**Background**

Machine-tool builders need an electric immersion coolant pump for the tanks of lathes and machining centres. It bolts to the tank lid, with its inlet hanging in the coolant and its motor above the lid. The coolant carries chips and fines. The pump runs continuously through a shift, and machine fitters install and wire it.

**Goals**

- Deliver 6 m³/h at a head of at least 32 m on a 60 Hz supply.
- Start with the coolant surface 150 mm below the lid.
- Keep chips over 4 mm out of the pump.
- Keep fingers from moving parts (ISO 13857).
- Let the fitter choose 230 V or 460 V, three-phase, on site.

**Constraints**

- Volume: 10,000 a year.
- Lid, to EN 12157: opening 140 mm, four M6 screws on a 160 mm circle. The wet end must pass through the opening.
- The tank floor is 240 mm below the lid. The pump must stay 25 mm clear of it, so it may reach down 215 mm at most.
- Height above the lid: 270 mm at most, under the machine's guard.
- Mass: 17 kg at most, so that one fitter can set it in place.
- Outlet: 3/4 NPT female, above the lid.
- Supply cable: M20 x 1.5 gland, from either side.
- Rated pressure: 10 bar, as for the machine's piping.
- Coolant up to 90 °C, surrounding air up to 40 °C.
- Motor and terminals protected to IP54.

---

**What the lid, the tank and the pressure ask**

Heights count from the lid's top face, positive upward.

- Opening force at 10 bar: the stages are 106 mm across inside, so 1 MPa × π/4 × 106² = 8,820 N tries to push them off the head.
- Shaft thrust: each impeller's eye gives an unbalanced area of π/4 × (37.6² − 16²) = 909 mm². At 0.12 MPa a stage, four stages pull about 440 N toward the inlet. I take 450 N.
- Shaft power: estimated at 1.4 kW at duty, still to be tested. The motor is rated at 4.2 N m, which at 3,450 rpm is 4.2 × 361 = 1,517 W.
- Side load on the lowest impeller: taken as 100 N.

**Getting 32 m of head through a 140 mm hole**

1. **Four stages.** At 3,450 rpm I expect a small impeller to give at least 0.37 u²/g, where u is its vane-tip speed.
   - One stage for 32 m needs 29 m/s, or vanes 161 mm across. It does not pass the lid.
   - Two stages need vanes 114 mm across and a casing of about 134 mm. That leaves 3 mm a side, too little for anything that holds the stack.
   - Three would pass, but at equal head their larger discs lose 3/4 × (4/3)^2.5 = 1.5 times the disc friction.
   - Four stages have vane tips 88 mm across: π × 0.088 × 57.5 = 15.9 m/s. I estimate 9.5 to 12 m each.

2. **Stages of pressed stainless sheet.** Cast-iron chambers with 5 mm walls, and cast impellers, would add about 2 kg and use up the mass limit. Chambers of 1 mm 304 are 108 mm across and repeat every 27 mm. Each centres in the next by a spigot. Five return vanes under each of the upper three chambers take out the swirl and lead the liquid to the next eye.

3. **Three straps hold the stack.** They are 22 × 2 mm, welded to the inlet cover, and end in M6 studs through lugs on the head. At 10 bar each carries 2,940 N. Tightening to 4.5 N m with anti-seize paste gives 4,500/(0.18 × 6) = about 4,200 N, or 3,150 N with a quarter lost to scatter. Friction and scatter are assumed, so it isn't shown that the joint stays shut. At a quarter over, the M6 thread sees 5,250/20.1 = 261 MPa, so the studs need work-hardened wire.

**One shaft from fan to inlet**

4. **Close-coupled motor.** The pump stands 243 mm above the lid. The 27 mm left has no room for a coupling and a second set of bearings, so rotor, fan and impellers share one shaft of 420 stainless.

5. **Thrust goes into the head.** A 6303 bearing is fixed there between shoulder and circlip. The upper 6202 floats under a wave washer, so the shaft can grow with heat.

6. **A wet guide bush.** On the lower bearing alone, 100 N at the lowest impeller bends the shaft, even if held rigid there, by 100 × (87³/1,018 + (153³ − 87³)/3,217)/(3 × 200,000) = 0.26 mm. That is the whole clearance at the impeller's neck. A silicon carbide bush just above that impeller, on a sleeve of the same material, supports the shaft there.

7. **Floating neck rings.** A PTFE ring round each eye limits the leak back to 0.25 mm a side. It can shift 0.5 mm, so the eye centres it and the necks need no finer alignment.

8. **Drive by two grooves.** They are 4 mm wide in the 12 mm shaft and drive every impeller and the priming screw. One lock nut clamps the hubs and spacers against a shoulder.

**Starting low, and keeping chips out**

9. **A priming screw.** With the coolant 150 mm down, the lowest impeller's vanes begin at −145 mm and stay dry. A four-bladed screw in a tube, at −166.5 to −159 mm, is covered and is there to lift the liquid to them.

10. **Screens on the side and the end.** Three side screens have 3.5 mm holes and the end strainer 2 mm holes. The impeller passages are 5 mm high.

**Keeping coolant from the motor**

11. **Seal, splash ring, drain.** A 16 mm EN 12756 seal with carbide faces closes the shaft. A rubber ring above it throws leakage into a chamber that drains to the tank, below the bearing.

12. **IP54 with a path for air.** The motor breathes through a 0.7 mm slit, which stops the 1 mm test wire. A plug shuts the condensate hole, and a V-ring closes the shaft's exit under the fan.

13. **Two voltages.** Each phase is wound in halves. Nine studs and six brass links put them in series for 460 V or in parallel for 230 V.

**How the pieces are made**

- Head: sand-cast iron, because the outlet passage must be cored; then turned, drilled and tapped. Draft 1°.
- Chambers, shrouds, inlet cover: drawn. At 40,000 stages a year, press tools suit them. Each keeps nearly one thickness and round corners, except at the chamber's shoulder, which is restruck square.
- Impeller plates, vanes, straps, screens, links: stamped, with bends where needed. The stainless pieces are laser-welded in fixtures.
- Shaft: turned, grooved in one clamping, ground.
- Motor housing and end shield: die-cast aluminium with drafted fins, bearing and stator seats bored.
- Fan, fan cover, terminal box, lid and board: injection moulded, with draft and nearly even walls.
- Cores: stamped laminations; the rotor's cage is cast in place.
- Bought: bearings, shaft seal, V-ring, circlips, wave washer, plugs, fasteners.

**Putting it together**

1. Weld impellers, chambers and the inlet with its straps; fit neck rings and their retainers.
2. Wind the stator and shrink the housing onto it. Press rotor and bearings onto the shaft.
3. Put the shaft into the head and set the circlip. Add housing, wave washer and end shield.
4. Fit and wire the terminal box.
5. Fit the seal, then the stop ring and gasket. Add impellers, spacers and chambers in turn, then the priming screw.
6. Tighten the lock nut, holding the shaft by its fan flat.
7. Add the inlet, tighten the three strap nuts evenly, and fit the strainer.
8. Fit V-ring, fan and cover.

**Check against the brief**

| Target | Verdict |
|---|---|
| 6 m³/h at 32 m | To be tested; estimate 38 to 48 m |
| Start at 150 mm below the lid | To be tested; the screw is covered by about 9 mm |
| Chips over 4 mm | Met; largest inlet hole 3.5 mm |
| Fingers | To be tested; grille holes are 5.5 mm, but the slots beside the end shield's four posts widen to about 8.4 mm some 20 mm from the fan, where ISO 13857 asks 80 mm. Unless the fins below are shown to stop a finger, the shield needs more ribs there |
| 230/460 V | Met by the links |
| Lid, outlet, gland | Met for four holes on 160 mm, 3/4 NPT, M20 on both sides. Not yet for the opening: at the general ±0.5 mm the 139.9 mm spigot can reach 140.4 mm, so it needs a tolerance that keeps it under 140 mm |
| Reach 215 mm | Met; 194 mm |
| Height 270 mm | Met; 243 mm |
| Mass 17 kg | Estimate 15 kg; to be weighed |
| 10 bar | To be tested; the weakest preload exceeds the load by 7%. Before release, measure what is left at 90 °C with the gasket settled; under 2,940 N a strap, the nuts need more torque, and studs and welds that bear it |
| 90 °C coolant, 40 °C air | To be tested at full load |
| Continuous running, with fines | To be tested over whole shifts, measuring wear of seal, neck rings and bush |
| IP54 | To be tested |

Trade-offs I accept:

- The chambers meet metal to metal, so a little coolant seeps back into the tank.
- There is no valve. The outlet line drains back when the pump stops.
- Seal, neck rings and bush need coolant and must not run dry for long. The buyer has yet to say whether a level switch will stop the pump.
- Someone must pull the drain plug to let condensate out, and refit it.

Still open: the motor has only about 8% in hand over the estimated shaft power. If more than 1,517 W is measured, the impellers must be trimmed or the motor's core lengthened.

design.py (build123d, millimetres) builds the pieces and their assembly, and ends with product, the parts list, where each made piece names the folder of its shop programs. Its other words: bodies: what moves as one, the first standing still; joins: how the copies of a body hold; joints: a tree, each at 0 in the pose drawn; order: each copy with the way it comes from, and how far; show: about six seconds of the product at work; stands: false if it is held, hung or bolted down; mounted: what a wall, door or bench holds; in_place: wound, tied or threaded where it sits; yearly: how many are made in a year; spec: the ratings, loads, sizes and flows of such a product; harnesses: wires and cables with their ends, holds and runs, cut to length; tolerances: datums, sizes and fits that matter, by piece. Part 1 of 2:

FILE: design.py
"""Four-stage immersion coolant pump with a close-coupled three-phase motor.

The pump's own frame: Z is the shaft, from the mounting face toward the motor;
the outlet points to -X, the terminal box to +X.
It turns counter-clockwise as seen from the fan. At 3,450 rpm the vane tips run at 15.9 m/s,
which works out at 9.5 to 12 m a stage at 6 m3/h, for 1.4 kW at the shaft.
"""
from functools import cache
from math import atan2, cos, degrees, hypot, radians, sin, tan

from build123d import *


# Pump head. The tank flange has the pilot and bolt circle of EN 12157.
FLANGE_D, FLANGE_T, PILOT_D, PILOT_H = 180, 9, 140, 4
TANK_PCD, TANK_HOLE = 160, 7.5
NECK_D, NECK_END, STACK_SPIGOT = 112, -39.5, 3
STOOL_D, STOOL_TOP, REGISTER_D, REGISTER_H = 143, 25, 120, 4
MOTOR_PCD, MOTOR_THREAD = 132, 12
FLAT_R, FLAT_TOP, LUG_TOP, LUG_T, NUT_SEAT_D = 49, -9, -30, 7, 10.5
PORT_X, PORT_Z, PORT_AF, PORT_FLAT, PORT_LENGTH = -121, 24, 44, 26, 20
NPT_D, NPT_TAPER, NPT_PITCH, NPT_DEPTH, NPT_BORE, NPT_BORED = 26.57, 1 / 16, 1.814, 14, 23.4, 20  # 3/4-14 NPT; the major diameter is the mouth's
NPT_END = NPT_D - NPT_DEPTH * NPT_TAPER  # it is cut on its taper, and drawn plain at the size of its inner end
VENT_X, VENT_W = 6, 12
VENT_SLIT = 0.7  # under the motor's spigot, behind the notch; it stops the 1 mm wire of IP54
FOOT_SPIGOT = REGISTER_H - VENT_SLIT
SAND_DRAFT, CAST_R = 1, 3
WET_D, WET_ROOF, DRY_D, DRY_FLOOR = 86, -1, 112, 11
WEEP_D, WEEP_Z, WEEP_END = 4, DRY_FLOOR + 1.5, 50
WEEP_PLUG_D, WEEP_PLUG_L, WEEP_HEAD_D, WEEP_HEAD_H = 4.6, 10, 6, 3
SEAL_BOSS_D, SEAL_BOSS_END, BEARING_BOSS_D = 42, -25, 60
SPLASH_ROOM_D, SPLASH_FLOOR, DRAIN_D, DRAIN_Z = 30, -14, 5, -11.5
# Cored outlet passage: x, height of its middle, width, height, wall
PASSAGE = [(-103, 24, 20, 20, 10), (-90, 21.5, 24, 19, 9), (-72, 12.5, 28, 14, 6), (-54, 3, 28, 18, 6),
           (-38, -8, 28, 22, 6), (-27, -15, 24, 16, 6)]

# Chamber stack. Heights within a stage count from the seam under its chamber.
STAGES, PITCH, STACK_D, STACK_TOP, SHEET = 4, 27, 108, -40, 1
SEAMS = [STACK_TOP - PITCH * k for k in range(1, STAGES + 1)]
STACK_R = STACK_D / 2
SPIGOT_R = STACK_R - SHEET - 0.05
FLOOR, FLOOR_HOLE = -5, 41
IMPELLER_D, EYE_D, EYE_END, SHROUD_T, SHROUD_TOP = 90, 36, -5, 0.8, 3
VANES, VANE_T, VANE_H, BACK_T = 6, 0.8, 5, 1.5
BACK_Z = SHROUD_TOP + VANE_H
VANE_ARC = (22, 36, 157, 72)  # centre from the axis, radius, start angle, sweep
RETURN_VANES, RETURN_H, RETURN_ARC = 5, 8, (29, 25, 135, 79)  # they end 3 outside the impeller's eye
PLATE_D, PLATE_HOLE = 94, 17.5
PLATE_Z = FLOOR - RETURN_H - SHEET
NECK_RING_D, NECK_RING_T, NECK_GAP, NECK_FLOAT, NECK_LEAD = 46, 3, 0.25, 0.5, 0.7
NECK_RING_BORE = EYE_D + 2 * (SHROUD_T + NECK_GAP)
RETAINER_D, RETAINER_T, RETAINER_H, RETAINER_LIFT, RETAINER_RIM = 99, 0.6, 3.5, 1.6, 3.5
FLUSH_PCD, FLUSH_HOLE = 78, 5
SPACER_D, SPACER_BORE, SHORT_SPACER_L, SLEEVE_BORE = 16, 12.1, 8, 12.04
STOP_RING_D = EYE_D + 2  # an impeller won't go over it the wrong way up
SPACER_L = PITCH - BACK_T
SLEEVE_L = SPACER_L - SHORT_SPACER_L
BUSH_D, BUSH_BORE, BUSH_L, DOG_W, DOG_SLOT = 20.92, 16.06, 7, 3.6, 4
HOLDER_D, HOLDER_BORE, HOLDER_L, LIP_D, LIP_T = 24, 21, 8.2, 18, 1
PRIMER_D, PRIMER_HUB, PRIMER_BLADES, PRIMER_ANGLE, PRIMER_SPOKE, PRIMER_SLIT = 39, 17, 4, 25, 5, 2
PRIMER_Z = SEAMS[-1] + BACK_Z - SPACER_L - SHEET
TUBE_L, TUBE_T, TUBE_FLANGE = 17, 0.8, 58

# Inlet and straps
INLET_H, INLET_CORNER, INLET_HOLE, DISH_D, DISH_H = 46, 10, 50, 84, 3.5
WINDOW_L, WINDOW_W, WINDOW_Z = 42, 22, -23.5
SCREEN_W, SCREEN_ANGLE, SCREEN_T, SCREEN_HOLE, SCREEN_PITCH = 25, 60, 0.6, 3.5, 5.5
SCREEN_R = STACK_R - SHEET - SCREEN_T
STRAINER_D, STRAINER_T, STRAINER_HOLE, STRAINER_PITCH, STRAINER_SCREW_X = 62, 0.6, 2, 3.2, -24
TAB_W, TAB_L, TAB_R, TAB_ANGLES = 4, 6, 25, (-33, 33)
TAB_H = STRAINER_T + SHEET
WELD_PILOT_D, WELD_PILOT_H, WELD_NUT_H = 4.5, 0.55, 2.45  # DIN 929 M3
STRAINER_Z = SEAMS[-1] - INLET_H + DISH_H - STRAINER_T
STRAPS, STRAP_W, STRAP_T, STRAP_TOP, HOOK_ANGLE, HOOK_TIP = 3, 22, 2, -42, 42, 2.2
STRAP_LAP = 34  # the length that lies on the inlet cover's wall, and is welded to it
STRAP_L = STRAP_TOP - SEAMS[-1] + INLET_H - INLET_CORNER
STUD_D, STUD_L, STUD_TOP, STUD_R, LOCK_WASHER_T = 6, 35, -19, 58, 1.6
STRAP_LEAN = degrees(atan2(STUD_R - STACK_R - STRAP_T / 2, STRAP_L - STRAP_LAP))  # into line with the stud, which so takes no bending
STUD_SLOT_W, STUD_SLOT_L = STUD_D + 0.1, STRAP_TOP - STUD_TOP + STUD_L
STACK_GASKET_D = 2 * STUD_R - STUD_D
STRAP_ANGLES = [360 / STRAPS * k for k in range(STRAPS)]

# Shaft, seal and bearings
LOWER, UPPER = (17, 26.6, 47, 14), (15, 21.4, 35, 11)  # 6303, 6202: bore, inner ring, outside, width
LOWER_Z, UPPER_Z, BALL_D, CLIP_T, CLIP_GROOVE = 6, 194, 6.35, 1, 1.3
BORE_CLIP_T, BORE_CLIP_D, BORE_GROOVE, SHAFT_CLIP_D = 1.75, 49.5, 1.85, 16.2  # DIN 472 47, DIN 471 17
SEAL_D, SEAT_D, SEAT_HOLE, SEAT_Z, SEAT_L, SEAL_L = 16, 27, 19, -18, 10, 35  # EN 12756, size 16
SEAT_RING_D, CUP_L, CUP_T = 23, 7, 1.5
SHOULDER_Z = SEAT_Z - SEAL_L
STOP_RING_L = SHOULDER_Z - (SEAMS[0] + BACK_Z + BACK_T)
SPLINE_D, SPLINE_ANGLES, SPLINE_W, SPLINE_ROOT, SPLINE_CUTTER = 12, (90, 270), 4, 4.5, 20
SPLINE_END = PRIMER_Z - 6.5  # every hub is on the spline before the nut takes up the seal spring's 5 mm
NUT_THREAD, RELIEF_D, RELIEF_L, SHAFT_TIP, SHAFT_TOP = 8, 6.2, 2.5, -187.5, 227.5
COLLAR_D, CORE_SEAT_D, BODY_D, STEP_Z = 22.6, 20, 19.3, 1
FAN_SEAT_D, FAN_FLAT, FAN_Z, FAN_HUB_L, FAN_GROOVE_D = 12, 5, 214.5, 9, 9
V_RING_D, V_RING_L = 21, 4.5  # VA-14 as fitted
SPLASH_D, SPLASH_T, SPLASH_Z = 26, 2, -9
PRESS, BEARING_FIT, FAN_FIT, SPLASH_FIT = 0.05, 0.005, 0.1, 1  # interference on the diameter; the bearing seats are k5
STATOR_FIT = 0.16  # of which 0.07 is lost at 90 C, as the housing grows more than the core

# Motor. Heights count from the mounting face.
BARREL_D, FOOT_D, FOOT_T, HOUSING_TOP = 120, 140, 7, 196
FIN_PITCH, FIN_TIPS, FIN_T, DIE_DRAFT = 11.5, (68.5, 68, 66, 61), 1.5, 1.5
SIDE_FIN_TIP, SIDE_FIN_KNEE = 66, 135
PAD_ZS, PAD_Y, PAD_X, PAD_W, PAD_HOLE, PAD_DEPTH = (79, 126), 29, -60, 9, 4.2, 4
SIDE_PAD_Y, SIDE_PAD_Z = 65, 64
STATOR_D, STATOR_BORE, CORE_Z, CORE_L, AIR_GAP = 112, 60, 56, 90, 0.35
SLOTS, SLOT_NECK, SLOT_FOOT, SLOT_CENTRE, SLOT_R, LINER_T, CUFF = 24, 2.4, 31, 39.5, 3.4, 0.25, 3
WEDGE_LAP, END_TURN_L, END_TURN_RADII = 3, 21, (31.3, 52)
SEPARATORS, SEPARATOR_H, SEPARATOR_ARC = 6, 19, (10, 41, 130, 85)
SEPARATOR_ZS = (-CUFF - END_TURN_L, CORE_L + CUFF + END_TURN_L - SEPARATOR_H)
BARS, SKEW, END_RING_T, END_RING_RADII = 18, 15, 6.8, (12, 29)
PEGS, PEG_PCD, PEG_D, PEG_H = 6, 41, 7, 4
BAR_ENDS = [(17, 0.9), (26.3, 2.55)]  # distance from the axis, radius: parallel teeth, 4.5% slip
SHIELD_T, SHIELD_PCD, SHIELD_SPIGOT, SHIELD_HOLE, WAVE_H, EAR_T = 4, 129, 3, 16, 2, 7
FAN_D, FAN_BLADES, FAN_H, FAN_T = 104, 9, 21, 2
GUARD_RIBS, GUARD_PITCH, GUARD_W, GUARD_GAP = 9, 7.5, 3, 1.5  # in each corner of the cover, degrees apart
COVER_Z, COVER_H, COVER_W, COVER_SIDE_R, COVER_CORNER_R = 187, 56, 143, 210, 33
COVER_T, COVER_DRAFT, COVER_EDGE_R, COVER_DOME_R, COVER_SCREW_Z = 2, 2.5, 7, 800, 207.5
COVER_SEAT, COVER_ROOF, POST_TOP, LEDGE_R, LEDGE_T = 70.3, 3, 212.5, 63.5, 1.2
GRILLE, GRILLE_HOLE = {11.5: 10, 19: 16, 26.5: 22, 34: 28, 41.5: 34, 49: 40}, 5.5

# Terminal box. Its frame: z out of the housing's pad, x along the shaft.
BOX_X, BOX_Z, BOX_W, BOX_R, BOX_H, BOX_T, LID_H, GASKET_T = 62, 68, 80, 5, 28, 2.5, 11, 0.8
PLUG_X, PLUG_Z, PLUG_D, PLUG_HEAD, PLUG_L = 17, 14, 20, 25, 7  # cable entries M20 x 1.5
LID_SCREWS = [(x, y) for x in (-34, 34) for y in (-34, 34)]
BOSS_Y, PAD_THREAD, LID_SEAT, GASKET_W = 32, 7, 5, 3
BOX_SCREWS = [(x, y) for x in (-23.5, 23.5) for y in (-BOSS_Y, BOSS_Y)]
BOARD_SCREWS, EARTH, EARTH_H = [(7, -BOSS_Y), (-8, BOSS_Y)], (-4, -BOSS_Y), 5
LEAD_X, LEAD_L, LEAD_W = -28.5, 12, 24
BOARD_X, BOARD_L, BOARD_W, BOARD_H, BOARD_T, TERMINAL_PITCH = 1, 49, 54.6, 6.5, 2.5, 17.5
BARRIER_X, BARRIER_L, BARRIER_H, BARRIER_T, LUG_ANGLE = -11.3, 34, 8, 1.5, 150
LINK_W, LINK_T, WASHER_T, SPRING_WASHER_T = 9, 0.8, 0.8, 0.5
TERMINALS = [(BOARD_X + i * TERMINAL_PITCH, j * TERMINAL_PITCH) for i in (-1, 0, 1) for j in (-1, 0, 1)]

M3_CLEAR, M4_CLEAR, M6_CLEAR = 3.4, 4.5, 6.6
LEAN = 4.8
UP = (Align.CENTER, Align.CENTER, Align.MIN)
DOWN = (Align.CENTER, Align.CENTER, Align.MAX)


def slope(angle):
    return tan(radians(angle))


def polar(radius, angle):
    return radius * cos(radians(angle)), radius * sin(radians(angle))


def outline(points):
    """A face through corners (u, v) or (u, v, radius)."""
    with BuildSketch() as sketch:
        Polygon(*[p[:2] for p in points], align=None)
        for u, v, radius in (p for p in points if len(p) == 3):
            fillet(sketch.vertices().sort_by_distance((u, v))[0], radius)
    return sketch.sketch


def revolved(points, mode=Mode.ADD):
    """Revolves the half section (r, z) about Z."""
    return revolve(Plane.XZ * outline(points), Axis.Z, mode=mode)


def rod(d, z0, z1, mode=Mode.ADD, at=((0, 0),)):
    """Cylinders from z0 up to z1."""
    with Locations([(x, y, z0) for x, y in at]):
        return Cylinder(d / 2, z1 - z0, align=UP, mode=mode)


def drilled(d, z0, z1, at=((0, 0),)):
    rod(d, z0, z1, Mode.SUBTRACT, at)


def corners(circle):
    return [polar(circle / 2, 45 + 90 * k) for k in range(4)]


def staggered(pitch, rows, columns):
    """Hole centres of perforated sheet, about the origin."""
    return [((i + j % 2 / 2) * pitch, j * pitch * sin(radians(60)))
            for j in range(-rows, rows + 1) for i in range(-columns, columns + 1 - j % 2)]


def upper_skin(lower, t):
    """The other face of a pressing of thickness t; both run outward from the axis."""
    ways = [(Vector(b[:2]) - Vector(a[:2])).normalized() for a, b in zip(lower, lower[1:])]
    skin = []
    for p, a, b in zip(lower, ways[:1] + ways, ways + ways[-1:]):
        shift = Vector(-a.Y - b.Y, a.X + b.X) * (t / (1 + a.dot(b)))
        radius = [r - t if a.cross(b).Z > 0 else r + t for r in p[2:]]
        skin.append((p[0] + shift.X, p[1] + shift.Y, *radius))
    return skin


def make_ring(outside, bore, length, edge=0):
    with BuildPart() as ring:
        rod(outside, 0, length)
        drilled(bore, 0, length)
        if edge:
            chamfer(ring.edges().filter_by(GeomType.CIRCLE), edge)
    return ring.part


# ---------------------------------------------------------------- pump head
STUDS = [polar(STUD_R, a) for a in STRAP_ANGLES]


def passage(walled):
    """The outlet passage, or the elbow round it."""
    with BuildPart() as duct:
        for x, z, width, height, wall in PASSAGE:
            with BuildSketch(Plane((x, 0, z), x_dir=(0, 0, -1), z_dir=(1, 0, 0))):
                Ellipse(height / 2 + wall * walled, width / 2 + wall * walled + 0.01)
        loft()
    return duct.part


@cache
def head_outside():
    flange, stool, neck = FLANGE_D / 2, STOOL_D / 2, NECK_D / 2
    rim = FLANGE_T - flange * slope(SAND_DRAFT)
    half, flat = PORT_AF / 2, PORT_FLAT / 2
    with BuildPart() as boss:
        with BuildSketch(Plane.XY):
            quarter = [(half, flat), (flat, half - flat * slope(SAND_DRAFT)), (0, half)]
            Polygon((0, 0), (half, 0), *quarter, align=None)
            mirror(about=Plane.XZ)
            mirror(about=Plane.YZ)
        extrude(amount=PORT_LENGTH + 8)
        revolved([(0, 0), (half + 4, 0), (half + 4, PORT_LENGTH - 2), (half - 8, PORT_LENGTH + 6), (0, PORT_LENGTH + 6)], Mode.INTERSECT)
    with BuildPart() as flats:
        with BuildSketch(), PolarLocations(0, STRAPS):
            add(outline([(FLAT_R - 0.6, -30), (FLAT_R, 0), (FLAT_R - 0.6, 30), (neck + 10, 30), (neck + 10, -30)]))
        extrude(amount=NECK_END)
        fall = FLANGE_T - rim
        extrude(Plane.YZ * outline([(-flange, LUG_TOP - fall), (0, LUG_TOP - 0.1), (flange, LUG_TOP - fall), (flange, FLAT_TOP + fall), (0, FLAT_TOP),
                                    (-flange, FLAT_TOP + fall)]), flange, both=True, mode=Mode.INTERSECT)
    with BuildPart() as head:
        # flange, drafted from the parting plane y = 0
        rod(FLANGE_D, 0, FLANGE_T)
        extrude(Plane.YZ * outline([(-flange - 1, 0), (flange + 1, 0), (flange + 1, rim), (0, FLANGE_T), (-flange - 1, rim)]),
                flange + 1, both=True, mode=Mode.INTERSECT)
        # stack spigot, neck, tank pilot and motor stool
        revolved([(0, NECK_END - STACK_SPIGOT), (SPIGOT_R - 0.5, NECK_END - STACK_SPIGOT), (SPIGOT_R, NECK_END - STACK_SPIGOT + 0.5),
                  (SPIGOT_R, NECK_END), (neck, NECK_END), (neck, -PILOT_H - 1.5, 2), (PILOT_D / 2 - 0.05, -PILOT_H), (PILOT_D / 2 - 0.05, 1),
                  (stool + 5, 1), (stool + 5, rim - 0.5), (stool, rim + 1, CAST_R), (stool, STOOL_TOP), (0, STOOL_TOP)])
        # lugs for the strap studs, with a flat behind each nut
        with BuildSketch(Plane.XY.offset(LUG_TOP)):
            with PolarLocations(0, STRAPS):
                add(outline([(FLAT_R, -20), (STUD_R + 9, 0, 6.5), (FLAT_R, 20)]))
        extrude(amount=-LUG_T)
        add(flats.part, mode=Mode.SUBTRACT)
        with BuildSketch(Plane.XY.offset(LUG_TOP)):
            with Locations(STUDS[0]):
                Circle(NUT_SEAT_D / 2)
            with Locations((STUDS[1][0], 0)):
                SlotCenterToCenter(2 * STUDS[1][1], NUT_SEAT_D, rotation=90)
        extrude(amount=-2)
        # outlet: saddle, elbow and spanner boss
        saddle = outline([(-stool + 6, 2), (-stool + 6, 19), (-stool - 4, 17, CAST_R), (-flange + 4, rim), (-flange + 4, 2)])
        extrude(Plane.XZ * saddle, half, both=True, taper=SAND_DRAFT)
        add(passage(True))
        add(Plane.YZ.offset(PORT_X) * Pos(0, PORT_Z) * boss.part)
    return head.part


@cache
def wet_room():
    """The room over the last impeller. Three ribs stop the swirl, and one carries the drain"""
    low, wet, boss = NECK_END - STACK_SPIGOT - 3, WET_D / 2, SEAL_BOSS_D / 2
    with BuildPart() as room:
        revolved([(0, low), (wet + 1, low), (wet, WET_ROOF, 4), (boss + 0.5, WET_ROOF, 4), (boss, SEAL_BOSS_END, 2), (0, SEAL_BOSS_END)])
        rib = outline([(-8, WET_ROOF + 1), (-7, DRAIN_Z - 8, 5), (7, DRAIN_Z - 8, 5), (8, WET_ROOF + 1)])
        for k in range(STRAPS):
            extrude(Rot(Z=360 / STRAPS * k) * (Plane.YZ * rib), wet + 2, mode=Mode.SUBTRACT)
        add(passage(False))
    return room.part


@cache
def dry_room():
    """The hollow round the bearing boss"""
    with BuildPart() as room:
        revolved([(BEARING_BOSS_D / 2, STOOL_TOP + 3), (BEARING_BOSS_D / 2 + 1, DRY_FLOOR, 4), (DRY_D / 2 - 1, DRY_FLOOR, 4), (DRY_D / 2, STOOL_TOP + 3)])
        add(passage(True), mode=Mode.SUBTRACT)
    return room.part


def make_pump_head():
    seat, groove = LOWER[2] / 2, LOWER_Z + LOWER[3]
    with BuildPart() as head:
        add(head_outside())
        add([wet_room(), dry_room()], mode=Mode.SUBTRACT)
        # mounting face, motor face and register
        add(Pos(Z=-PILOT_H) * make_ring(FLANGE_D, PILOT_D - 0.1, PILOT_H), mode=Mode.SUBTRACT)
        drilled(STOOL_D + 4, STOOL_TOP, STOOL_TOP + PORT_AF)
        add(Pos(Z=STOOL_TOP - REGISTER_H) * make_ring(REGISTER_D, DRY_D - 4, REGISTER_H), mode=Mode.SUBTRACT)
        # bearing seat, splash room and seal seat
        revolved([(0, STOOL_TOP), (seat + 0.5, STOOL_TOP), (seat, STOOL_TOP - 1), (seat, LOWER_Z), (seat - 3.5, LOWER_Z),
                  (SPLASH_ROOM_D / 2, LOWER_Z - 2), (SPLASH_ROOM_D / 2, SPLASH_FLOOR), (SEAT_HOLE / 2, SPLASH_FLOOR), (SEAT_HOLE / 2, SEAT_Z),
                  (SEAT_D / 2, SEAT_Z), (SEAT_D / 2, SEAL_BOSS_END + 1.5), (SEAT_D / 2 + 0.5, SEAL_BOSS_END), (0, SEAL_BOSS_END)], Mode.SUBTRACT)
        drilled(BORE_CLIP_D, groove, groove + BORE_GROOVE)
        drilled(TANK_HOLE, 0, FLANGE_T + 1, corners(TANK_PCD))
        drilled(6, STOOL_TOP - MOTOR_THREAD, STOOL_TOP, corners(MOTOR_PCD))
        drilled(5, STOOL_TOP - MOTOR_THREAD - 3, STOOL_TOP, corners(MOTOR_PCD))
        drilled(M6_CLEAR, NECK_END, LUG_TOP, STUDS)
        # the motor breathes through the notch
        with Locations((VENT_X, -MOTOR_PCD / 2, STOOL_TOP)):
            Box(VENT_W, 20, REGISTER_H, align=DOWN, mode=Mode.SUBTRACT)
        with Locations(Plane.YZ.offset(PORT_X) * Pos(0, PORT_Z)):
            Cone(NPT_BORE / 2 + NPT_PITCH, NPT_BORE / 2, NPT_PITCH, align=UP, mode=Mode.SUBTRACT)
            drilled(NPT_END, 0, NPT_DEPTH)
            drilled(NPT_BORE, 0, NPT_BORED)
        # with the drain plug pulled, condensate leaves the floor under the motor, above the tank lid
        with Locations(Plane.YZ * Pos(0, WEEP_Z)):
            drilled(WEEP_D, WEEP_END, STOOL_D / 2 + 1)
        # seal leakage runs back to the tank
        with Locations(Plane.YZ * Pos(0, DRAIN_Z)):
            drilled(DRAIN_D, 0, FLAT_R + 1)
    return head.part


# ---------------------------------------------------------------- stages
# Pressings: the lower face, from the axis outward. The chamber's shoulder is restruck square.
CHAMBER_LOWER = [(0, FLOOR), (SPIGOT_R, FLOOR, 3), (SPIGOT_R, 0), (STACK_R, 0, 0.5), (STACK_R, PITCH)]
CHAMBER_UPPER = [(0, FLOOR + SHEET), (SPIGOT_R - SHEET, FLOOR + SHEET, 2), (SPIGOT_R - SHEET, 0.4, 1), (STACK_R - SHEET, 1.3, 1), (STACK_R - SHEET, PITCH)]
SHROUD_LOWER = [(EYE_D / 2 + SHROUD_T, EYE_END), (EYE_D / 2 + SHROUD_T, SHROUD_TOP - SHROUD_T, 3), (IMPELLER_D / 2, SHROUD_TOP - SHROUD_T)]
TUBE_LOWER = [(FLOOR_HOLE / 2 + TUBE_T, -TUBE_L), (FLOOR_HOLE / 2 + TUBE_T, -TUBE_T, 2), (TUBE_FLANGE / 2, -TUBE_T)]
RETAINER_LOWER = [(0, RETAINER_H), (NECK_RING_D / 2 + NECK_FLOAT, RETAINER_H, 0.6), (NECK_RING_D / 2 + NECK_FLOAT, RETAINER_LIFT, 1.2),
                  (RETAINER_D / 2 - RETAINER_RIM - 3, RETAINER_LIFT, 1.5), (RETAINER_D / 2 - RETAINER_RIM, 0, 2), (RETAINER_D / 2, 0)]
INLET_LOWER = [(0, DISH_H - INLET_H), (DISH_D / 2 - 7, DISH_H - INLET_H, 3), (DISH_D / 2, -INLET_H, 4), (STACK_R, -INLET_H, INLET_CORNER), (STACK_R, 0)]


def make_chamber():
    with BuildPart() as chamber:
        revolved(CHAMBER_LOWER + CHAMBER_UPPER[::-1])
        drilled(FLOOR_HOLE, FLOOR, 0)
    return chamber.part


def make_neck_ring():
    """Its chamfers reach further than it floats, so the impeller's eye centres it."""
    bore, outside = NECK_RING_BORE / 2, NECK_RING_D / 2
    with BuildPart() as ring:
        revolved([(bore, NECK_LEAD), (bore + NECK_LEAD, 0), (outside, 0), (outside, NECK_RING_T), (bore + NECK_LEAD, NECK_RING_T), (bore, NECK_RING_T - NECK_LEAD)])
    return ring.part


def make_ring_retainer():
    with BuildPart() as retainer:
        revolved(RETAINER_LOWER + upper_skin(RETAINER_LOWER, RETAINER_T)[::-1])
        drilled(FLOOR_HOLE, 0, 2 * RETAINER_H)
        drilled(FLUSH_HOLE, 0, RETAINER_H, corners(FLUSH_PCD))
    return retainer.part


def make_guide_bush(stock=0):
    """Two dogs keep it from turning, so that it needs no tight fit in hot liquid."""
    with BuildPart() as bush:
        add(make_ring(BUSH_D + stock, BUSH_BORE - stock, BUSH_L, 0.3 + stock / 2))
        with BuildSketch(Plane.XY.offset(BUSH_L)):
            Circle(BUSH_D / 2 - 0.35)
            Circle(BUSH_BORE / 2 + 0.35, mode=Mode.SUBTRACT)
            Rectangle(HOLDER_D, DOG_W, mode=Mode.INTERSECT)
        extrude(amount=HOLDER_L - BUSH_L)
    return bush.part


def make_bush_holder():
    """A cap over the bush; its lip is slotted for the dogs."""
    with BuildPart() as holder:
        add(make_ring(HOLDER_D, LIP_D, HOLDER_L))
        drilled(HOLDER_BORE, LIP_T, HOLDER_L)
        Box(HOLDER_D + 2, DOG_SLOT, HOLDER_L - BUSH_L, align=UP, mode=Mode.SUBTRACT)
    return holder.part


def make_impeller_shroud():
    with BuildPart() as shroud:
        revolved(SHROUD_LOWER + upper_skin(SHROUD_LOWER, SHROUD_T)[::-1])
    return shroud.part


def splined_bore():
    with BuildSketch() as bore:
        Circle(SPACER_BORE / 2)
        with Locations([Rot(Z=a) * Pos(SPLINE_ROOT + 0.1, 0) for a in SPLINE_ANGLES]):
            Rectangle(SPLINE_W, SPLINE_W - 0.1, align=(Align.MIN, Align.CENTER), mode=Mode.SUBTRACT)
    return bore.sketch


def make_impeller_plate():
    with BuildPart() as plate:
        rod(IMPELLER_D, 0, BACK_T)
        extrude(splined_bore(), BACK_T, mode=Mode.SUBTRACT)
    return plate.part


def make_vane(arc, height, t=VANE_T):
    """A curved strip, about its own centre of curvature; it sweeps clockwise from +X."""
    _, radius, _, sweep = arc
    with BuildPart() as vane:
        with BuildSketch(Plane.XZ), Locations((radius, 0)):
            Rectangle(t, height, align=Align.MIN)
        revolve(axis=-Axis.Z, revolution_arc=sweep)
    return vane.part


def vane_ring(count, arc):
    return [Rot(Z=360 / count * k) * Pos(arc[0], 0) * Rot(Z=arc[2]) for k in range(count)]


def primer_blank():
    """A disc, notched so that each blade trails from a spoke."""
    with BuildSketch() as blank:
        Circle(PRIMER_D / 2)
        with PolarLocations(0, PRIMER_BLADES), Locations((PRIMER_SPOKE, SHEET)):
            Rectangle(PRIMER_HUB / 2 + PRIMER_SLIT - PRIMER_SPOKE, PRIMER_D, align=(Align.MIN, Align.MAX), mode=Mode.SUBTRACT)
        Circle(PRIMER_HUB / 2)
    return blank.sketch


PRIMER_BEND = radians(PRIMER_ANGLE) * 1.5 * SHEET  # its length in the flat


def make_priming_screw():
    """Lifts the liquid through the priming tube to the first impeller when the tank is low."""
    root, pivot = PRIMER_HUB / 2 + PRIMER_SLIT, Axis((0, 0, 2 * SHEET), (-1, 0, 0))
    corner = Rectangle(PRIMER_D / 2, PRIMER_D / 2, align=(Align.MIN, Align.MAX))
    flap = Pos(Y=PRIMER_BEND) * Circle(PRIMER_D / 2) & Pos(root, 0) * corner
    with BuildPart() as blade:
        with BuildSketch(Plane.XZ), Locations((root, 0)):
            Rectangle(PRIMER_D / 2 - root, SHEET, align=Align.MIN)
        revolve(axis=pivot, revolution_arc=PRIMER_ANGLE)
        extrude(flap.rotate(pivot, PRIMER_ANGLE), SHEET)
    with BuildPart() as screw:
        with BuildSketch():
            add(primer_blank())
            add(splined_bore(), mode=Mode.SUBTRACT)
            with PolarLocations(root, PRIMER_BLADES):
                add(corner, mode=Mode.SUBTRACT)
        extrude(amount=SHEET)
        with PolarLocations(0, PRIMER_BLADES):
            add(blade.part)
    return screw.part


def make_priming_tube():
    with BuildPart() as tube:
        revolved(TUBE_LOWER + upper_skin(TUBE_LOWER, TUBE_T)[::-1])
    return tube.part


def make_inlet_cover():
    with BuildPart() as cover:
        revolved(INLET_LOWER + upper_skin(INLET_LOWER, SHEET)[::-1])
        extrude(Pos(Z=-INLET_H) * inlet_opening(), 2 * DISH_H, mode=Mode.SUBTRACT)
        drilled(WELD_PILOT_D, -INLET_H, 0, [(STRAINER_SCREW_X, 0)])
        for k in range(STRAPS):
            with BuildSketch(Plane.YZ.rotated((0, 0, 180 + 360 / STRAPS * k))), Locations((0, WINDOW_Z)):
                SlotOverall(WINDOW_L, WINDOW_W)
        extrude(amount=STACK_D, mode=Mode.SUBTRACT)
    return cover.part


def inlet_opening():
    """Round, with an ear for the strainer's screw"""
    with BuildSketch() as opening:
        Circle(INLET_HOLE / 2)
        with Locations((STRAINER_SCREW_X, 0)):
            Circle(4.5, mode=Mode.SUBTRACT)
    return opening.sketch


SCREEN_HOLES = staggered(SCREEN_PITCH, 2, 4)
STRAINER_HOLES = [p for p in staggered(STRAINER_PITCH, 10, 9) if hypot(*p) < STRAINER_D / 2 - 2.5
                  and hypot(p[0] - STRAINER_SCREW_X, p[1]) > 4.5
                  and all((Vector(p) - Vector(polar(TAB_R, a))).length > 5.3 for a in TAB_ANGLES)]


def make_side_screen():
    with BuildPart() as screen:
        with BuildSketch(Plane.XZ.rotated((0, 0, -SCREEN_ANGLE / 2))), Locations((SCREEN_R + SCREEN_T / 2, 0)):
            Rectangle(SCREEN_T, SCREEN_W)
        revolve(revolution_arc=SCREEN_ANGLE)
        with Locations([Rot(Z=degrees(s / (SCREEN_R + SCREEN_T / 2))) * Pos(SCREEN_R, 0, z) * Rot(Y=90) for s, z in SCREEN_HOLES]):
            Cylinder(SCREEN_HOLE / 2, 4, mode=Mode.SUBTRACT)
    return screen.part


def make_strainer():
    """Two lanced tabs hook behind the inlet's rim, and one screw holds it."""
    root, tip = TAB_R - TAB_L / 2, TAB_R + TAB_L / 2 + TAB_H - hypot(TAB_H, TAB_H)
    under = [(root - 0.5, 0), (root, 0), (root + TAB_H, TAB_H), (tip, TAB_H)]
    with BuildPart() as strainer:
        with BuildSketch():
            add(Face(Wire.make_circle(STRAINER_D / 2), [Pos(p) * Wire.make_circle(STRAINER_HOLE / 2) for p in STRAINER_HOLES]))
            with Locations((STRAINER_SCREW_X, 0)):
                Circle(M3_CLEAR / 2, mode=Mode.SUBTRACT)
            with Locations([Rot(Z=a) * Pos(TAB_R, 0) for a in TAB_ANGLES]):
                Rectangle(TAB_L, TAB_W, mode=Mode.SUBTRACT)
        extrude(amount=STRAINER_T)
        tab = outline(under + [(r, z + STRAINER_T) for r, z in under[::-1]])
        for a in TAB_ANGLES:
            extrude(Rot(Z=a) * (Plane.XZ * tab), TAB_W / 2 - 0.05, both=True)
    return strainer.part


def make_strap():
    """Rises from the inlet cover's corner, which its hook follows; the top edge is slotted for the stud."""
    knee = INLET_CORNER * slope(HOOK_ANGLE / 2)
    tip = Vector(0, -knee) + Vector(polar(knee + HOOK_TIP, -90 - HOOK_ANGLE))
    top = (STRAP_L - STRAP_LAP) * slope(STRAP_LEAN)
    inside = [(top, STRAP_L), (0, STRAP_LAP, INLET_CORNER + STRAP_T), (0, -knee, INLET_CORNER), (tip.X, tip.Y)]
    with BuildPart() as strap:
        extrude(Plane.XZ * outline(inside + upper_skin(inside, STRAP_T)[::-1]), STRAP_W / 2, both=True)
        with Locations((top, 0, STRAP_L)):
            Box(3 * STRAP_T, STUD_SLOT_W, 2 * STUD_SLOT_L, mode=Mode.SUBTRACT)
    return strap.part


# ---------------------------------------------------------------- shaft
def shaft_profile():
    """(r, z) from the tip to the fan end. Each step is (diameter, where it starts); small steps are led in."""
    steps = [(NUT_THREAD, SHAFT_TIP), (SPLINE_D, SPLINE_END), (SEAL_D, SHOULDER_Z), (LOWER[0] + BEARING_FIT, STEP_Z),
             (COLLAR_D, LOWER_Z + LOWER[3]), (CORE_SEAT_D + PRESS, CORE_Z), (BODY_D, CORE_Z + CORE_L + 2),
             (UPPER[0] + BEARING_FIT, UPPER_Z), (FAN_SEAT_D, FAN_Z)]
    # depth and length; without a depth it takes the whole step
    lead_in = {SHAFT_TIP: (1, 1), SPLINE_END: (0.3, 0.3), SHOULDER_Z: (0.3, 1), STEP_Z: (None, 1),
               CORE_Z + CORE_L + 2: (None, 1), FAN_Z: (0.4, 1), SHAFT_TOP: (0.5, 0.5)}
    points = []
    for (d, z0), z1 in zip(steps, [z for _, z in steps[1:]] + [SHAFT_TOP]):
        a, b = lead_in.get(min(z0, CORE_Z), (0, 0)), lead_in.get(max(z1, CORE_Z), (0, 0))
        points += [(d / 2 - a[0], z0)] if a[0] else []
        points += [(d / 2, z0 + a[1]), (d / 2, z1 - b[1])]
        points += [(d / 2 - b[0], z1)] if b[0] else []
    return points


# bottom diameter, lower edge, width
SHAFT_GROOVES = [(RELIEF_D, SPLINE_END - RELIEF_L, RELIEF_L), (SHAFT_CLIP_D, LOWER_Z - CLIP_T - 0.1, CLIP_GROOVE),
                 (FAN_GROOVE_D, FAN_Z + FAN_HUB_L - 0.1, CLIP_GROOVE)]
SPLINE_STOP = SHOULDER_Z - STOP_RING_L + 1  # where the grooves begin to run out


def make_shaft():
    with BuildPart() as shaft:
        revolved([(0, SHAFT_TIP), *shaft_profile(), (0, SHAFT_TOP)])
        for d, z, width in SHAFT_GROOVES:
            add(Pos(Z=z) * make_ring(COLLAR_D, d, width), mode=Mode.SUBTRACT)
        for a in SPLINE_ANGLES:
            with BuildSketch(Plane.XZ.rotated((0, 0, a))), Locations((SPLINE_ROOT + SPLINE_CUTTER / 2, (SPLINE_END + SPLINE_STOP) / 2)):
                SlotCenterToCenter(SPLINE_STOP - SPLINE_END, SPLINE_CUTTER, rotation=90)
        extrude(amount=SPLINE_W / 2, both=True, mode=Mode.SUBTRACT)
        with Locations((FAN_FLAT, 0, FAN_Z + 1)):
            Box(FAN_SEAT_D, FAN_SEAT_D, SHAFT_TOP - FAN_Z, align=(Align.MIN, Align.CENTER, Align.MIN), mode=Mode.SUBTRACT)
    return shaft.part


# ---------------------------------------------------------------- motor
HOUSING_L = HOUSING_TOP - STOOL_TOP
STATOR_STOP = CORE_Z + CORE_L - STOOL_TOP
PAD = Plane((BOX_X, 0, BOX_Z - STOOL_TOP), x_dir=(0, 0, 1), z_dir=(1, 0, 0))
BOX_SEAT = PAD.offset(GASKET_T)
SIDE_PAD = Plane((-FIN_PITCH / 2, SIDE_PAD_Y, SIDE_PAD_Z - STOOL_TOP), x_dir=(1, 0, 0), z_dir=(0, -1, 0))


@cache
def fin(tip, low):
    """One fin along +Y, drafted for its die slide; it runs low as far as the knee, then rises to tip."""
    root, knee = BARREL_D / 3, SIDE_FIN_KNEE - STOOL_TOP
    foot = FIN_T / 2 + (tip - root) * slope(DIE_DRAFT)
    edge = [(low, FOOT_T - 2), (low, knee), (tip, HOUSING_L - 3), (root, HOUSING_L - 1)]
    with BuildPart() as blade:
        extrude(outline([(-foot, root), (foot, root), (FIN_T / 2, tip), (-FIN_T / 2, tip)]), HOUSING_L)
        extrude(Plane.YZ * outline([(root, FOOT_T - 2), *edge]), 3, both=True, mode=Mode.INTERSECT)
    return blade.part


@cache
def housing_outside():
    barrel = BARREL_D / 2
    with BuildPart() as housing:
        # hollow pad for the terminal box
        with BuildSketch(PAD):
            RectangleRounded(BOX_W - 1, BOX_W - 1, BOX_R)
        extrude(amount=-20, taper=-DIE_DRAFT)
        with BuildSketch(PAD):
            RectangleRounded(BOX_W - 9, BOX_W - 9, BOX_R - 2)
        extrude(amount=-20, taper=3, mode=Mode.SUBTRACT)
        # spigot, foot and barrel
        revolved([(0, -FOOT_SPIGOT), (REGISTER_D / 2 - 0.53, -FOOT_SPIGOT), (REGISTER_D / 2 - 0.03, 0.5 - FOOT_SPIGOT), (REGISTER_D / 2 - 0.03, 0),
                  (FOOT_D / 2, 0), (FOOT_D / 2, FOOT_T - 1.5), (barrel, FOOT_T - 1, 0.9), (barrel, HOUSING_L), (0, HOUSING_L)])
        with BuildSketch(), PolarLocations(0, 4, 45):
            add(outline([(barrel - 3, -16), (MOTOR_PCD / 2 + 8, 0, 5.8), (barrel - 3, 16)]))
        extrude(amount=FOOT_T)
        split(bisect_by=PAD, keep=Keep.BOTTOM)
        # the box seats on its screw bosses, which set the gasket's squeeze
        with Locations([BOX_SEAT * Pos(p) for p in (*BOX_SCREWS, *BOARD_SCREWS, EARTH)]):
            Cone(5, 4.2, 17, align=DOWN)
        # the earth post stands through the box's floor, between board and wall, which keep its lug from turning
        with Locations(BOX_SEAT * Pos(EARTH)):
            Cone(4.2, 4, EARTH_H, align=UP)
        # lugs for the end shield's screws
        with BuildSketch(Plane.XY.offset(HOUSING_L)), PolarLocations(0, 4, 45):
            add(shield_ear())
        extrude(amount=-EAR_T)
        beyond_box = Plane.XY.offset(PAD.origin.Z + BOX_W / 2 + 1).rotated((3, 0, 0))
        fins = []
        for k in range(1 - len(FIN_TIPS), len(FIN_TIPS)):
            tip = FIN_TIPS[abs(k)]
            plain, side = fin(tip, tip), fin(tip, min(tip, SIDE_FIN_TIP))
            fins += [Rot(Z=90 * n) * Pos(k * FIN_PITCH, 0) * blade for n, blade in enumerate((plain, side, plain, plain.split(beyond_box)))]
        add(fins)
        # pads between the outer fins on the outlet side
        with BuildSketch(Plane.YZ.offset(PAD_X)), Locations(FOOT_PADS):
            Rectangle(FIN_PITCH - 1, PAD_W)
        extrude(amount=12, taper=-DIE_DRAFT)
        # and one beside the middle fin of the next side
        with BuildSketch(SIDE_PAD):
            Rectangle(FIN_PITCH - 1, PAD_W)
        extrude(amount=8, taper=-DIE_DRAFT)
    return housing.part


FOOT_PADS = [(y, z - STOOL_TOP) for y in (-PAD_Y, PAD_Y) for z in PAD_ZS]


def shield_ear():
    return outline([(BARREL_D / 2 - 3, -15), (SHIELD_PCD / 2 + 7, 0, 5), (BARREL_D / 2 - 3, 15)])


def lead_window():
    with BuildPart() as window:
        with BuildSketch(PAD.offset(1)), Locations((LEAD_X, 0)):
            RectangleRounded(LEAD_L, LEAD_W, 4)
        extrude(amount=-11, taper=3)
    return window.part


def make_motor_housing():
    bore, seat = STATOR_D / 2, CORE_Z - STOOL_TOP
    with BuildPart() as housing:
        add(housing_outside())
        # stator seat with its stop, and the end shield's register
        revolved([(0, -FOOT_SPIGOT), (bore + 0.5, -FOOT_SPIGOT), (bore + 0.5, seat - 3), (bore, seat - 1), (bore, STATOR_STOP), (bore - 1, STATOR_STOP),
                  (bore - 1, STATOR_STOP + 5), (bore, STATOR_STOP + 6), (bore, HOUSING_L), (0, HOUSING_L)], Mode.SUBTRACT)
        add(lead_window(), mode=Mode.SUBTRACT)
        drilled(M6_CLEAR, 0, FOOT_T, corners(MOTOR_PCD))
        drilled(4, HOUSING_L - EAR_T, HOUSING_L, corners(SHIELD_PCD))
        with Locations(BOX_SEAT):
            drilled(4, -PAD_THREAD, 0, BOX_SCREWS + BOARD_SCREWS)
            drilled(3.3, -PAD_THREAD - 2, 0, BOX_SCREWS + BOARD_SCREWS)
        with Locations(BOX_SEAT.offset(EARTH_H)):
            drilled(4, -PAD_THREAD - 1, 0, [EARTH])
            drilled(3.3, -PAD_THREAD - 3, 0, [EARTH])
        with Locations(SIDE_PAD):
            drilled(PAD_HOLE, 0, PAD_DEPTH)
        with Locations(Plane.YZ.offset(PAD_X)):
            drilled(PAD_HOLE, 0, PAD_DEPTH, FOOT_PADS)
    return housing.part


SHIELD_ROOF = UPPER_Z + UPPER[3] + WAVE_H - HOUSING_TOP


@cache
def shield_casting():
    """The end shield before its bearing seat and holes are cut"""
    spigot, hub, top = STATOR_D / 2 - 0.02, UPPER[2] / 2 + 4, SHIELD_ROOF + 3
    with BuildPart() as posts:
        with BuildSketch(), PolarLocations(COVER_SEAT - 4, 4):
            RectangleRounded(12, 13, 1.5)
        extrude(amount=POST_TOP - HOUSING_TOP, taper=2)
        add(Pos(Z=COVER_Z - HOUSING_TOP) * cover_body(COVER_T + 0.05), mode=Mode.INTERSECT)
    with BuildPart() as guard:
        with BuildSketch(), PolarLocations(0, 4, 45):
            with PolarLocations(spigot + 2, GUARD_RIBS, -GUARD_PITCH * (GUARD_RIBS - 1) / 2, GUARD_PITCH * GUARD_RIBS):
                Rectangle(25, GUARD_W, align=(Align.MIN, Align.CENTER))
        extrude(amount=SHIELD_T, taper=3)
        add(Pos(Z=COVER_Z - HOUSING_TOP) * cover_body(COVER_T + GUARD_GAP), mode=Mode.INTERSECT)
    with BuildPart() as shield:
        revolved([(0, -SHIELD_SPIGOT), (hub, -SHIELD_SPIGOT), (hub + 0.5, 1, 1), (spigot - 4, 1, 1), (spigot - 3.5, -SHIELD_SPIGOT), (spigot - 0.5, -SHIELD_SPIGOT),
                  (spigot, 0.5 - SHIELD_SPIGOT), (spigot, 0), (BARREL_D / 2 + 2, 0), (BARREL_D / 2 + 1.8, SHIELD_T), (hub + 0.5, SHIELD_T, 1.5), (hub, top, 2), (0, top)])
        with BuildSketch(), PolarLocations(0, 4, 45):
            add(shield_ear())
        extrude(amount=SHIELD_T, taper=3)
        add([posts.part, guard.part])
    return shield.part


def make_end_shield():
    seat = UPPER[2] / 2 + 0.005
    with BuildPart() as shield:
        add(shield_casting())
        revolved([(0, -SHIELD_SPIGOT), (seat + 0.4, -SHIELD_SPIGOT), (seat, 0.8 - SHIELD_SPIGOT), (seat, SHIELD_ROOF), (0, SHIELD_ROOF)], Mode.SUBTRACT)
        drilled(SHIELD_HOLE, 0, 2 * SHIELD_ROOF)
        drilled(M4_CLEAR, 0, SHIELD_T, corners(SHIELD_PCD))
        with Locations([Rot(Z=a) * Pos(Z=COVER_SCREW_Z - HOUSING_TOP) * Rot(X=-90) for a in (0, 180)]):
            drilled(4, COVER_SEAT - 12, COVER_SEAT)
    return shield.part


def stator_slot(inset=0, start=SLOT_FOOT):
    """A round-bottomed slot along +X, between parallel teeth."""
    radius, half = SLOT_R - inset, 180 / SLOTS
    x, y = SLOT_CENTRE - radius * sin(radians(half)), radius * cos(radians(half))
    foot = y - (x - start) * slope(half)
    with BuildSketch() as slot:
        with BuildLine():
            Polyline((x, y), (start, foot), (start, -foot), (x, -y))
            ThreePointArc((x, -y), (SLOT_CENTRE + radius, 0), (x, y))
        make_face()
    return slot.sketch


def make_stator_core():
    with BuildPart() as core:
        with BuildSketch():
            Circle((STATOR_D + STATOR_FIT) / 2)
            Circle(STATOR_BORE / 2, mode=Mode.SUBTRACT)
            with PolarLocations(0, SLOTS):
                add(stator_slot(), mode=Mode.SUBTRACT)
            with PolarLocations(SLOT_FOOT, SLOTS):
                Rectangle(4, SLOT_NECK, mode=Mode.SUBTRACT)
        extrude(amount=CORE_L)
    return core.part


def make_slot_liner():
    with BuildPart() as liner:
        with BuildSketch():
            add(stator_slot())
            add(stator_slot(LINER_T), mode=Mode.SUBTRACT)
        extrude(amount=CORE_L + 2 * CUFF)
    return liner.part


# The wedge's back is the arc that touches the slot's foot and both legs of the liner.
SLOT_FLARE = sin(radians(180 / SLOTS))
WEDGE_R = (SLOT_R - LINER_T - (SLOT_CENTRE - SLOT_FOOT) * SLOT_FLARE) / (1 - SLOT_FLARE)


def wedge_back():
    end = Vector(SLOT_FOOT + WEDGE_R, 0) + Vector(WEDGE_LAP, WEDGE_R).rotate(Axis.Z, 180 / SLOTS)
    return [(end.X, end.Y), (SLOT_FOOT + WEDGE_R - WEDGE_R / SLOT_FLARE, 0, WEDGE_R), (end.X, -end.Y)]


def make_slot_wedge():
    """A channel that shuts the slot's neck over the coil, and laps the liner on both sides."""
    back = wedge_back()
    with BuildPart() as wedge:
        extrude(outline(back + upper_skin(back, LINER_T)[::-1]), CORE_L + 2 * CUFF)
    return wedge.part


def make_stator_winding():
    """Two poles, three phases, each in two halves of two coils of 70 turns."""
    inner, outer = END_TURN_RADII
    under_wedge = upper_skin(wedge_back(), LINER_T)
    with BuildPart() as winding:
        with BuildSketch(Plane.XY.offset(-CUFF)), PolarLocations(0, SLOTS):
            add(stator_slot(LINER_T, under_wedge[0][0]) + outline(under_wedge))
        extrude(amount=CORE_L + 2 * CUFF)
        for near, far in ((-CUFF, -CUFF - END_TURN_L), (CORE_L + CUFF, CORE_L + CUFF + END_TURN_L)):
            revolved([(inner, near), (outer, near, 6), (outer, far, 7), (inner + 3, far, 7)])
        with Locations([Pos(Z=z) * p for z in SEPARATOR_ZS for p in vane_ring(SEPARATORS, SEPARATOR_ARC)]):
            add(make_vane(SEPARATOR_ARC, SEPARATOR_H, LINER_T), mode=Mode.SUBTRACT)
    return winding.part


@cache
def rotor_bars():
    (near, small), (far, large) = BAR_ENDS
    with BuildSketch() as bar:
        with BuildLine():
            root, tip = Vector(near, 0) + polar(small, 90 + 180 / BARS), Vector(far, 0) + polar(large, 90 + 180 / BARS)
            mirror(Line(root, tip), Plane.XZ)
            ThreePointArc(root, (near - small, 0), (root.X, -root.Y))
            ThreePointArc(tip, (far + large, 0), (tip.X, -tip.Y))
        make_face()
    skewed = Solid.extrude_linear_with_rotation(bar.face(), (0, 0, 0), (0, 0, CORE_L), SKEW)
    return [Rot(Z=360 / BARS * k) * skewed for k in range(BARS)]


def make_rotor_core(stock=0):
    with BuildPart() as core:
        add(make_ring(STATOR_BORE - 2 * AIR_GAP + stock, CORE_SEAT_D, CORE_L))
        add(rotor_bars(), mode=Mode.SUBTRACT)
    return core.part


def end_rings():
    """With pegs, on which balancing washers are riveted."""
    inner, outer = END_RING_RADII
    with BuildPart() as rings:
        for near, far in ((0, -END_RING_T), (CORE_L, CORE_L + END_RING_T)):
            revolved([(inner, near), (outer, near), (outer - 0.5, far, 1), (inner + 0.5, far, 1)])
            with BuildSketch(Plane((0, 0, far), x_dir=(1, 0, 0), z_dir=(0, 0, far - near))), PolarLocations(PEG_PCD / 2, PEGS):
                Circle(PEG_D / 2)
            extrude(amount=PEG_H, taper=4)
    return rings.part


def make_rotor_cage():
    with BuildPart() as cage:
        add([end_rings(), *rotor_bars()])
    return cage.part


def make_fan():
    """Straight blades, so that it cools either way round."""
    hub, tip = FAN_SEAT_D / 2 + 3, FAN_D / 2
    with BuildPart() as blade:
        extrude(Plane.YZ * outline([(-1, 1), (1, 1), (0.6, FAN_H), (-0.6, FAN_H)]), tip)
        revolved([(hub - 1, 0), (tip - 0.5, 0), (tip - 1.5, FAN_H), (tip / 2, FAN_H), (hub - 1, FAN_HUB_L / 2)], Mode.INTERSECT)
    with BuildPart() as fan:
        revolved([(0, 0), (tip, 0), (tip - 0.1, FAN_T), (hub + 0.3, FAN_T), (hub, FAN_HUB_L), (0, FAN_HUB_L)])
        with PolarLocations(0, FAN_BLADES):
            add(blade.part)
        Cone(FAN_SEAT_D / 2 + 0.3, FAN_SEAT_D / 2 + 0.1, 1.5, align=UP, mode=Mode.SUBTRACT)
        with BuildSketch():
            Circle((FAN_SEAT_D - FAN_FIT) / 2)
            split(bisect_by=Plane.YZ.offset(FAN_FLAT), keep=Keep.BOTTOM)
        extrude(amount=FAN_HUB_L, mode=Mode.SUBTRACT)
    return fan.part

@cache
def cover_body(inset=0):
    """The fan cover as a solid, or with inset the room inside it."""
    with BuildPart() as body:
        for z in (0, COVER_H + 1):
            less = inset + z * slope(COVER_DRAFT)
            with BuildSketch(Plane.XY.offset(z)) as section:
                Circle(COVER_W)
                for k in range(4):
                    with Locations(Rot(Z=90 * k) * Pos(COVER_SIDE_R - COVER_W / 2, 0)):
                        Circle(COVER_SIDE_R - less, mode=Mode.INTERSECT)
                fillet(section.vertices(), COVER_CORNER_R - less)
        loft(ruled=True)
        with Locations((0, 0, COVER_H - COVER_DOME_R)):
            Sphere(COVER_DOME_R - inset * COVER_ROOF / COVER_T, rotation=(90, 0, 0), mode=Mode.INTERSECT)
        fillet(body.faces().filter_by(GeomType.SPHERE).edges(), COVER_EDGE_R - inset)
    return body.part


GRILLE_HOLES = [polar(r, 360 / n * k) for r, n in GRILLE.items() for k in range(n)]


def cover_screw_holes():
    """A hole and its flat seat, each side."""
    with BuildPart() as holes:
        with Locations([Rot(Z=a) * Pos(Z=COVER_SCREW_Z - COVER_Z) * Rot(X=-90) for a in (0, 180)]):
            rod(M4_CLEAR, COVER_SEAT - 4, COVER_SEAT)
            rod(9, COVER_SEAT, COVER_SEAT + 30)
    return holes.part


@cache
def cover_inside():
    """Less four ledges that land on the end shield's posts"""
    with BuildPart() as room:
        add(cover_body(COVER_T))
        with BuildSketch(Plane.XY.offset(POST_TOP - COVER_Z)), PolarLocations(LEDGE_R, 4):
            Rectangle(10, LEDGE_T, align=(Align.MIN, Align.CENTER))
        extrude(amount=COVER_Z + COVER_H - POST_TOP, taper=-0.6, mode=Mode.SUBTRACT)
    return room.part


def make_fan_cover():
    with BuildPart() as cover:
        add(cover_body())
        add(cover_inside(), mode=Mode.SUBTRACT)
        drilled(GRILLE_HOLE, COVER_H - 10, COVER_H, GRILLE_HOLES)
        add(cover_screw_holes(), mode=Mode.SUBTRACT)
    return cover.part


# ---------------------------------------------------------------- terminal box
def box_opening():
    """Inside the wall and the four corner posts."""
    with BuildSketch() as opening:
        Rectangle(BOX_W - 2 * BOX_T - 1, BOX_W - 2 * BOX_T - 1)
        with GridLocations(BOX_W, BOX_W, 2, 2):
            RectangleRounded(21, 21, 4.5, mode=Mode.SUBTRACT)
    return opening.sketch


PLUGS = [Pos(PLUG_X, s * (BOX_W / 2 + 2.5), PLUG_Z) * Rot(X=-90 * s) for s in (-1, 1)]


def box_outside():
    with BuildPart() as box:
        with BuildSketch(Plane.XY.offset(BOX_H)):
            RectangleRounded(BOX_W, BOX_W, BOX_R)
        extrude(amount=-BOX_H, taper=1)
        with Locations(PLUGS):
            Cone(PLUG_HEAD / 2 + 0.3, PLUG_HEAD / 2, 4, rotation=(0, 0, 90), align=DOWN)
        # the corner posts are cored from below
        with Locations(LID_SCREWS):
            Cone(3.2, 2.9, BOX_H - 12, align=UP, mode=Mode.SUBTRACT)
    return box.part


def box_inside():
    with BuildPart() as room:
        extrude(Pos(Z=BOX_H) * box_opening(), BOX_T - BOX_H, taper=1)
        with BuildSketch(), Locations((LEAD_X, 0)):
            RectangleRounded(LEAD_L - 1, LEAD_W - 1, 3)
        extrude(amount=BOX_T)
        rod(M4_CLEAR, 0, BOX_T, at=BOX_SCREWS + BOARD_SCREWS)
        rod(9, 0, BOX_T, at=[EARTH])
        with Locations([(x, y, BOX_H) for x, y in LID_SCREWS]):
            Cone(1.35, 1.5, 10, align=DOWN)
    return room.part


def make_terminal_box():
    with BuildPart() as box:
        add(box_outside())
        add(box_inside(), mode=Mode.SUBTRACT)
        with Locations(PLUGS):
            drilled(PLUG_D, -PLUG_L, 0)
    return box.part


def lid_outside():
    with BuildPart() as lid:
        with BuildSketch():
            RectangleRounded(BOX_W, BOX_W, BOX_R)
        extrude(amount=LID_H, taper=2)
        fillet(lid.edges().group_by(Axis.Z)[-1], 3)
        with BuildSketch(Plane.XY.offset(LID_H - 2)), GridLocations(BOX_W, BOX_W, 2, 2):
            RectangleRounded(21, 21, 4)
        extrude(amount=LID_H, taper=-2, mode=Mode.SUBTRACT)
        with Locations([(x, y, LID_SEAT) for x, y in LID_SCREWS]):
            Cone(3.6, 3.9, LID_H, align=UP, mode=Mode.SUBTRACT)
    return lid.part


def lid_inside():
    with BuildPart() as room:
        with BuildSketch():
            Rectangle(BOX_W - 2 * BOX_T - 1, BOX_W - 2 * BOX_T - 1)
            with GridLocations(BOX_W, BOX_W, 2, 2):
                RectangleRounded(24, 24, 6, mode=Mode.SUBTRACT)
        extrude(amount=LID_H - BOX_T, taper=2)
        rod(4, 0, LID_SEAT, at=LID_SCREWS)
    return room.part


def make_box_lid():
    with BuildPart() as lid:
        add(lid_outside())
        add(lid_inside(), mode=Mode.SUBTRACT)
    return lid.part


def gasket_face():
    with BuildSketch() as gasket:
        Rectangle(BOX_W - 1 - 2 * GASKET_W, BOX_W - 1 - 2 * GASKET_W)
        with GridLocations(BOX_W, BOX_W, 2, 2):
            RectangleRounded(23, 23, 5, mode=Mode.SUBTRACT)
    return gasket.sketch


def make_box_gasket():
    with BuildPart() as gasket:
        with BuildSketch():
            RectangleRounded(BOX_W - 1, BOX_W - 1, BOX_R)
            add(gasket_face(), mode=Mode.SUBTRACT)
        extrude(amount=1)
        drilled(4, 0, 1, LID_SCREWS)
    return gasket.part
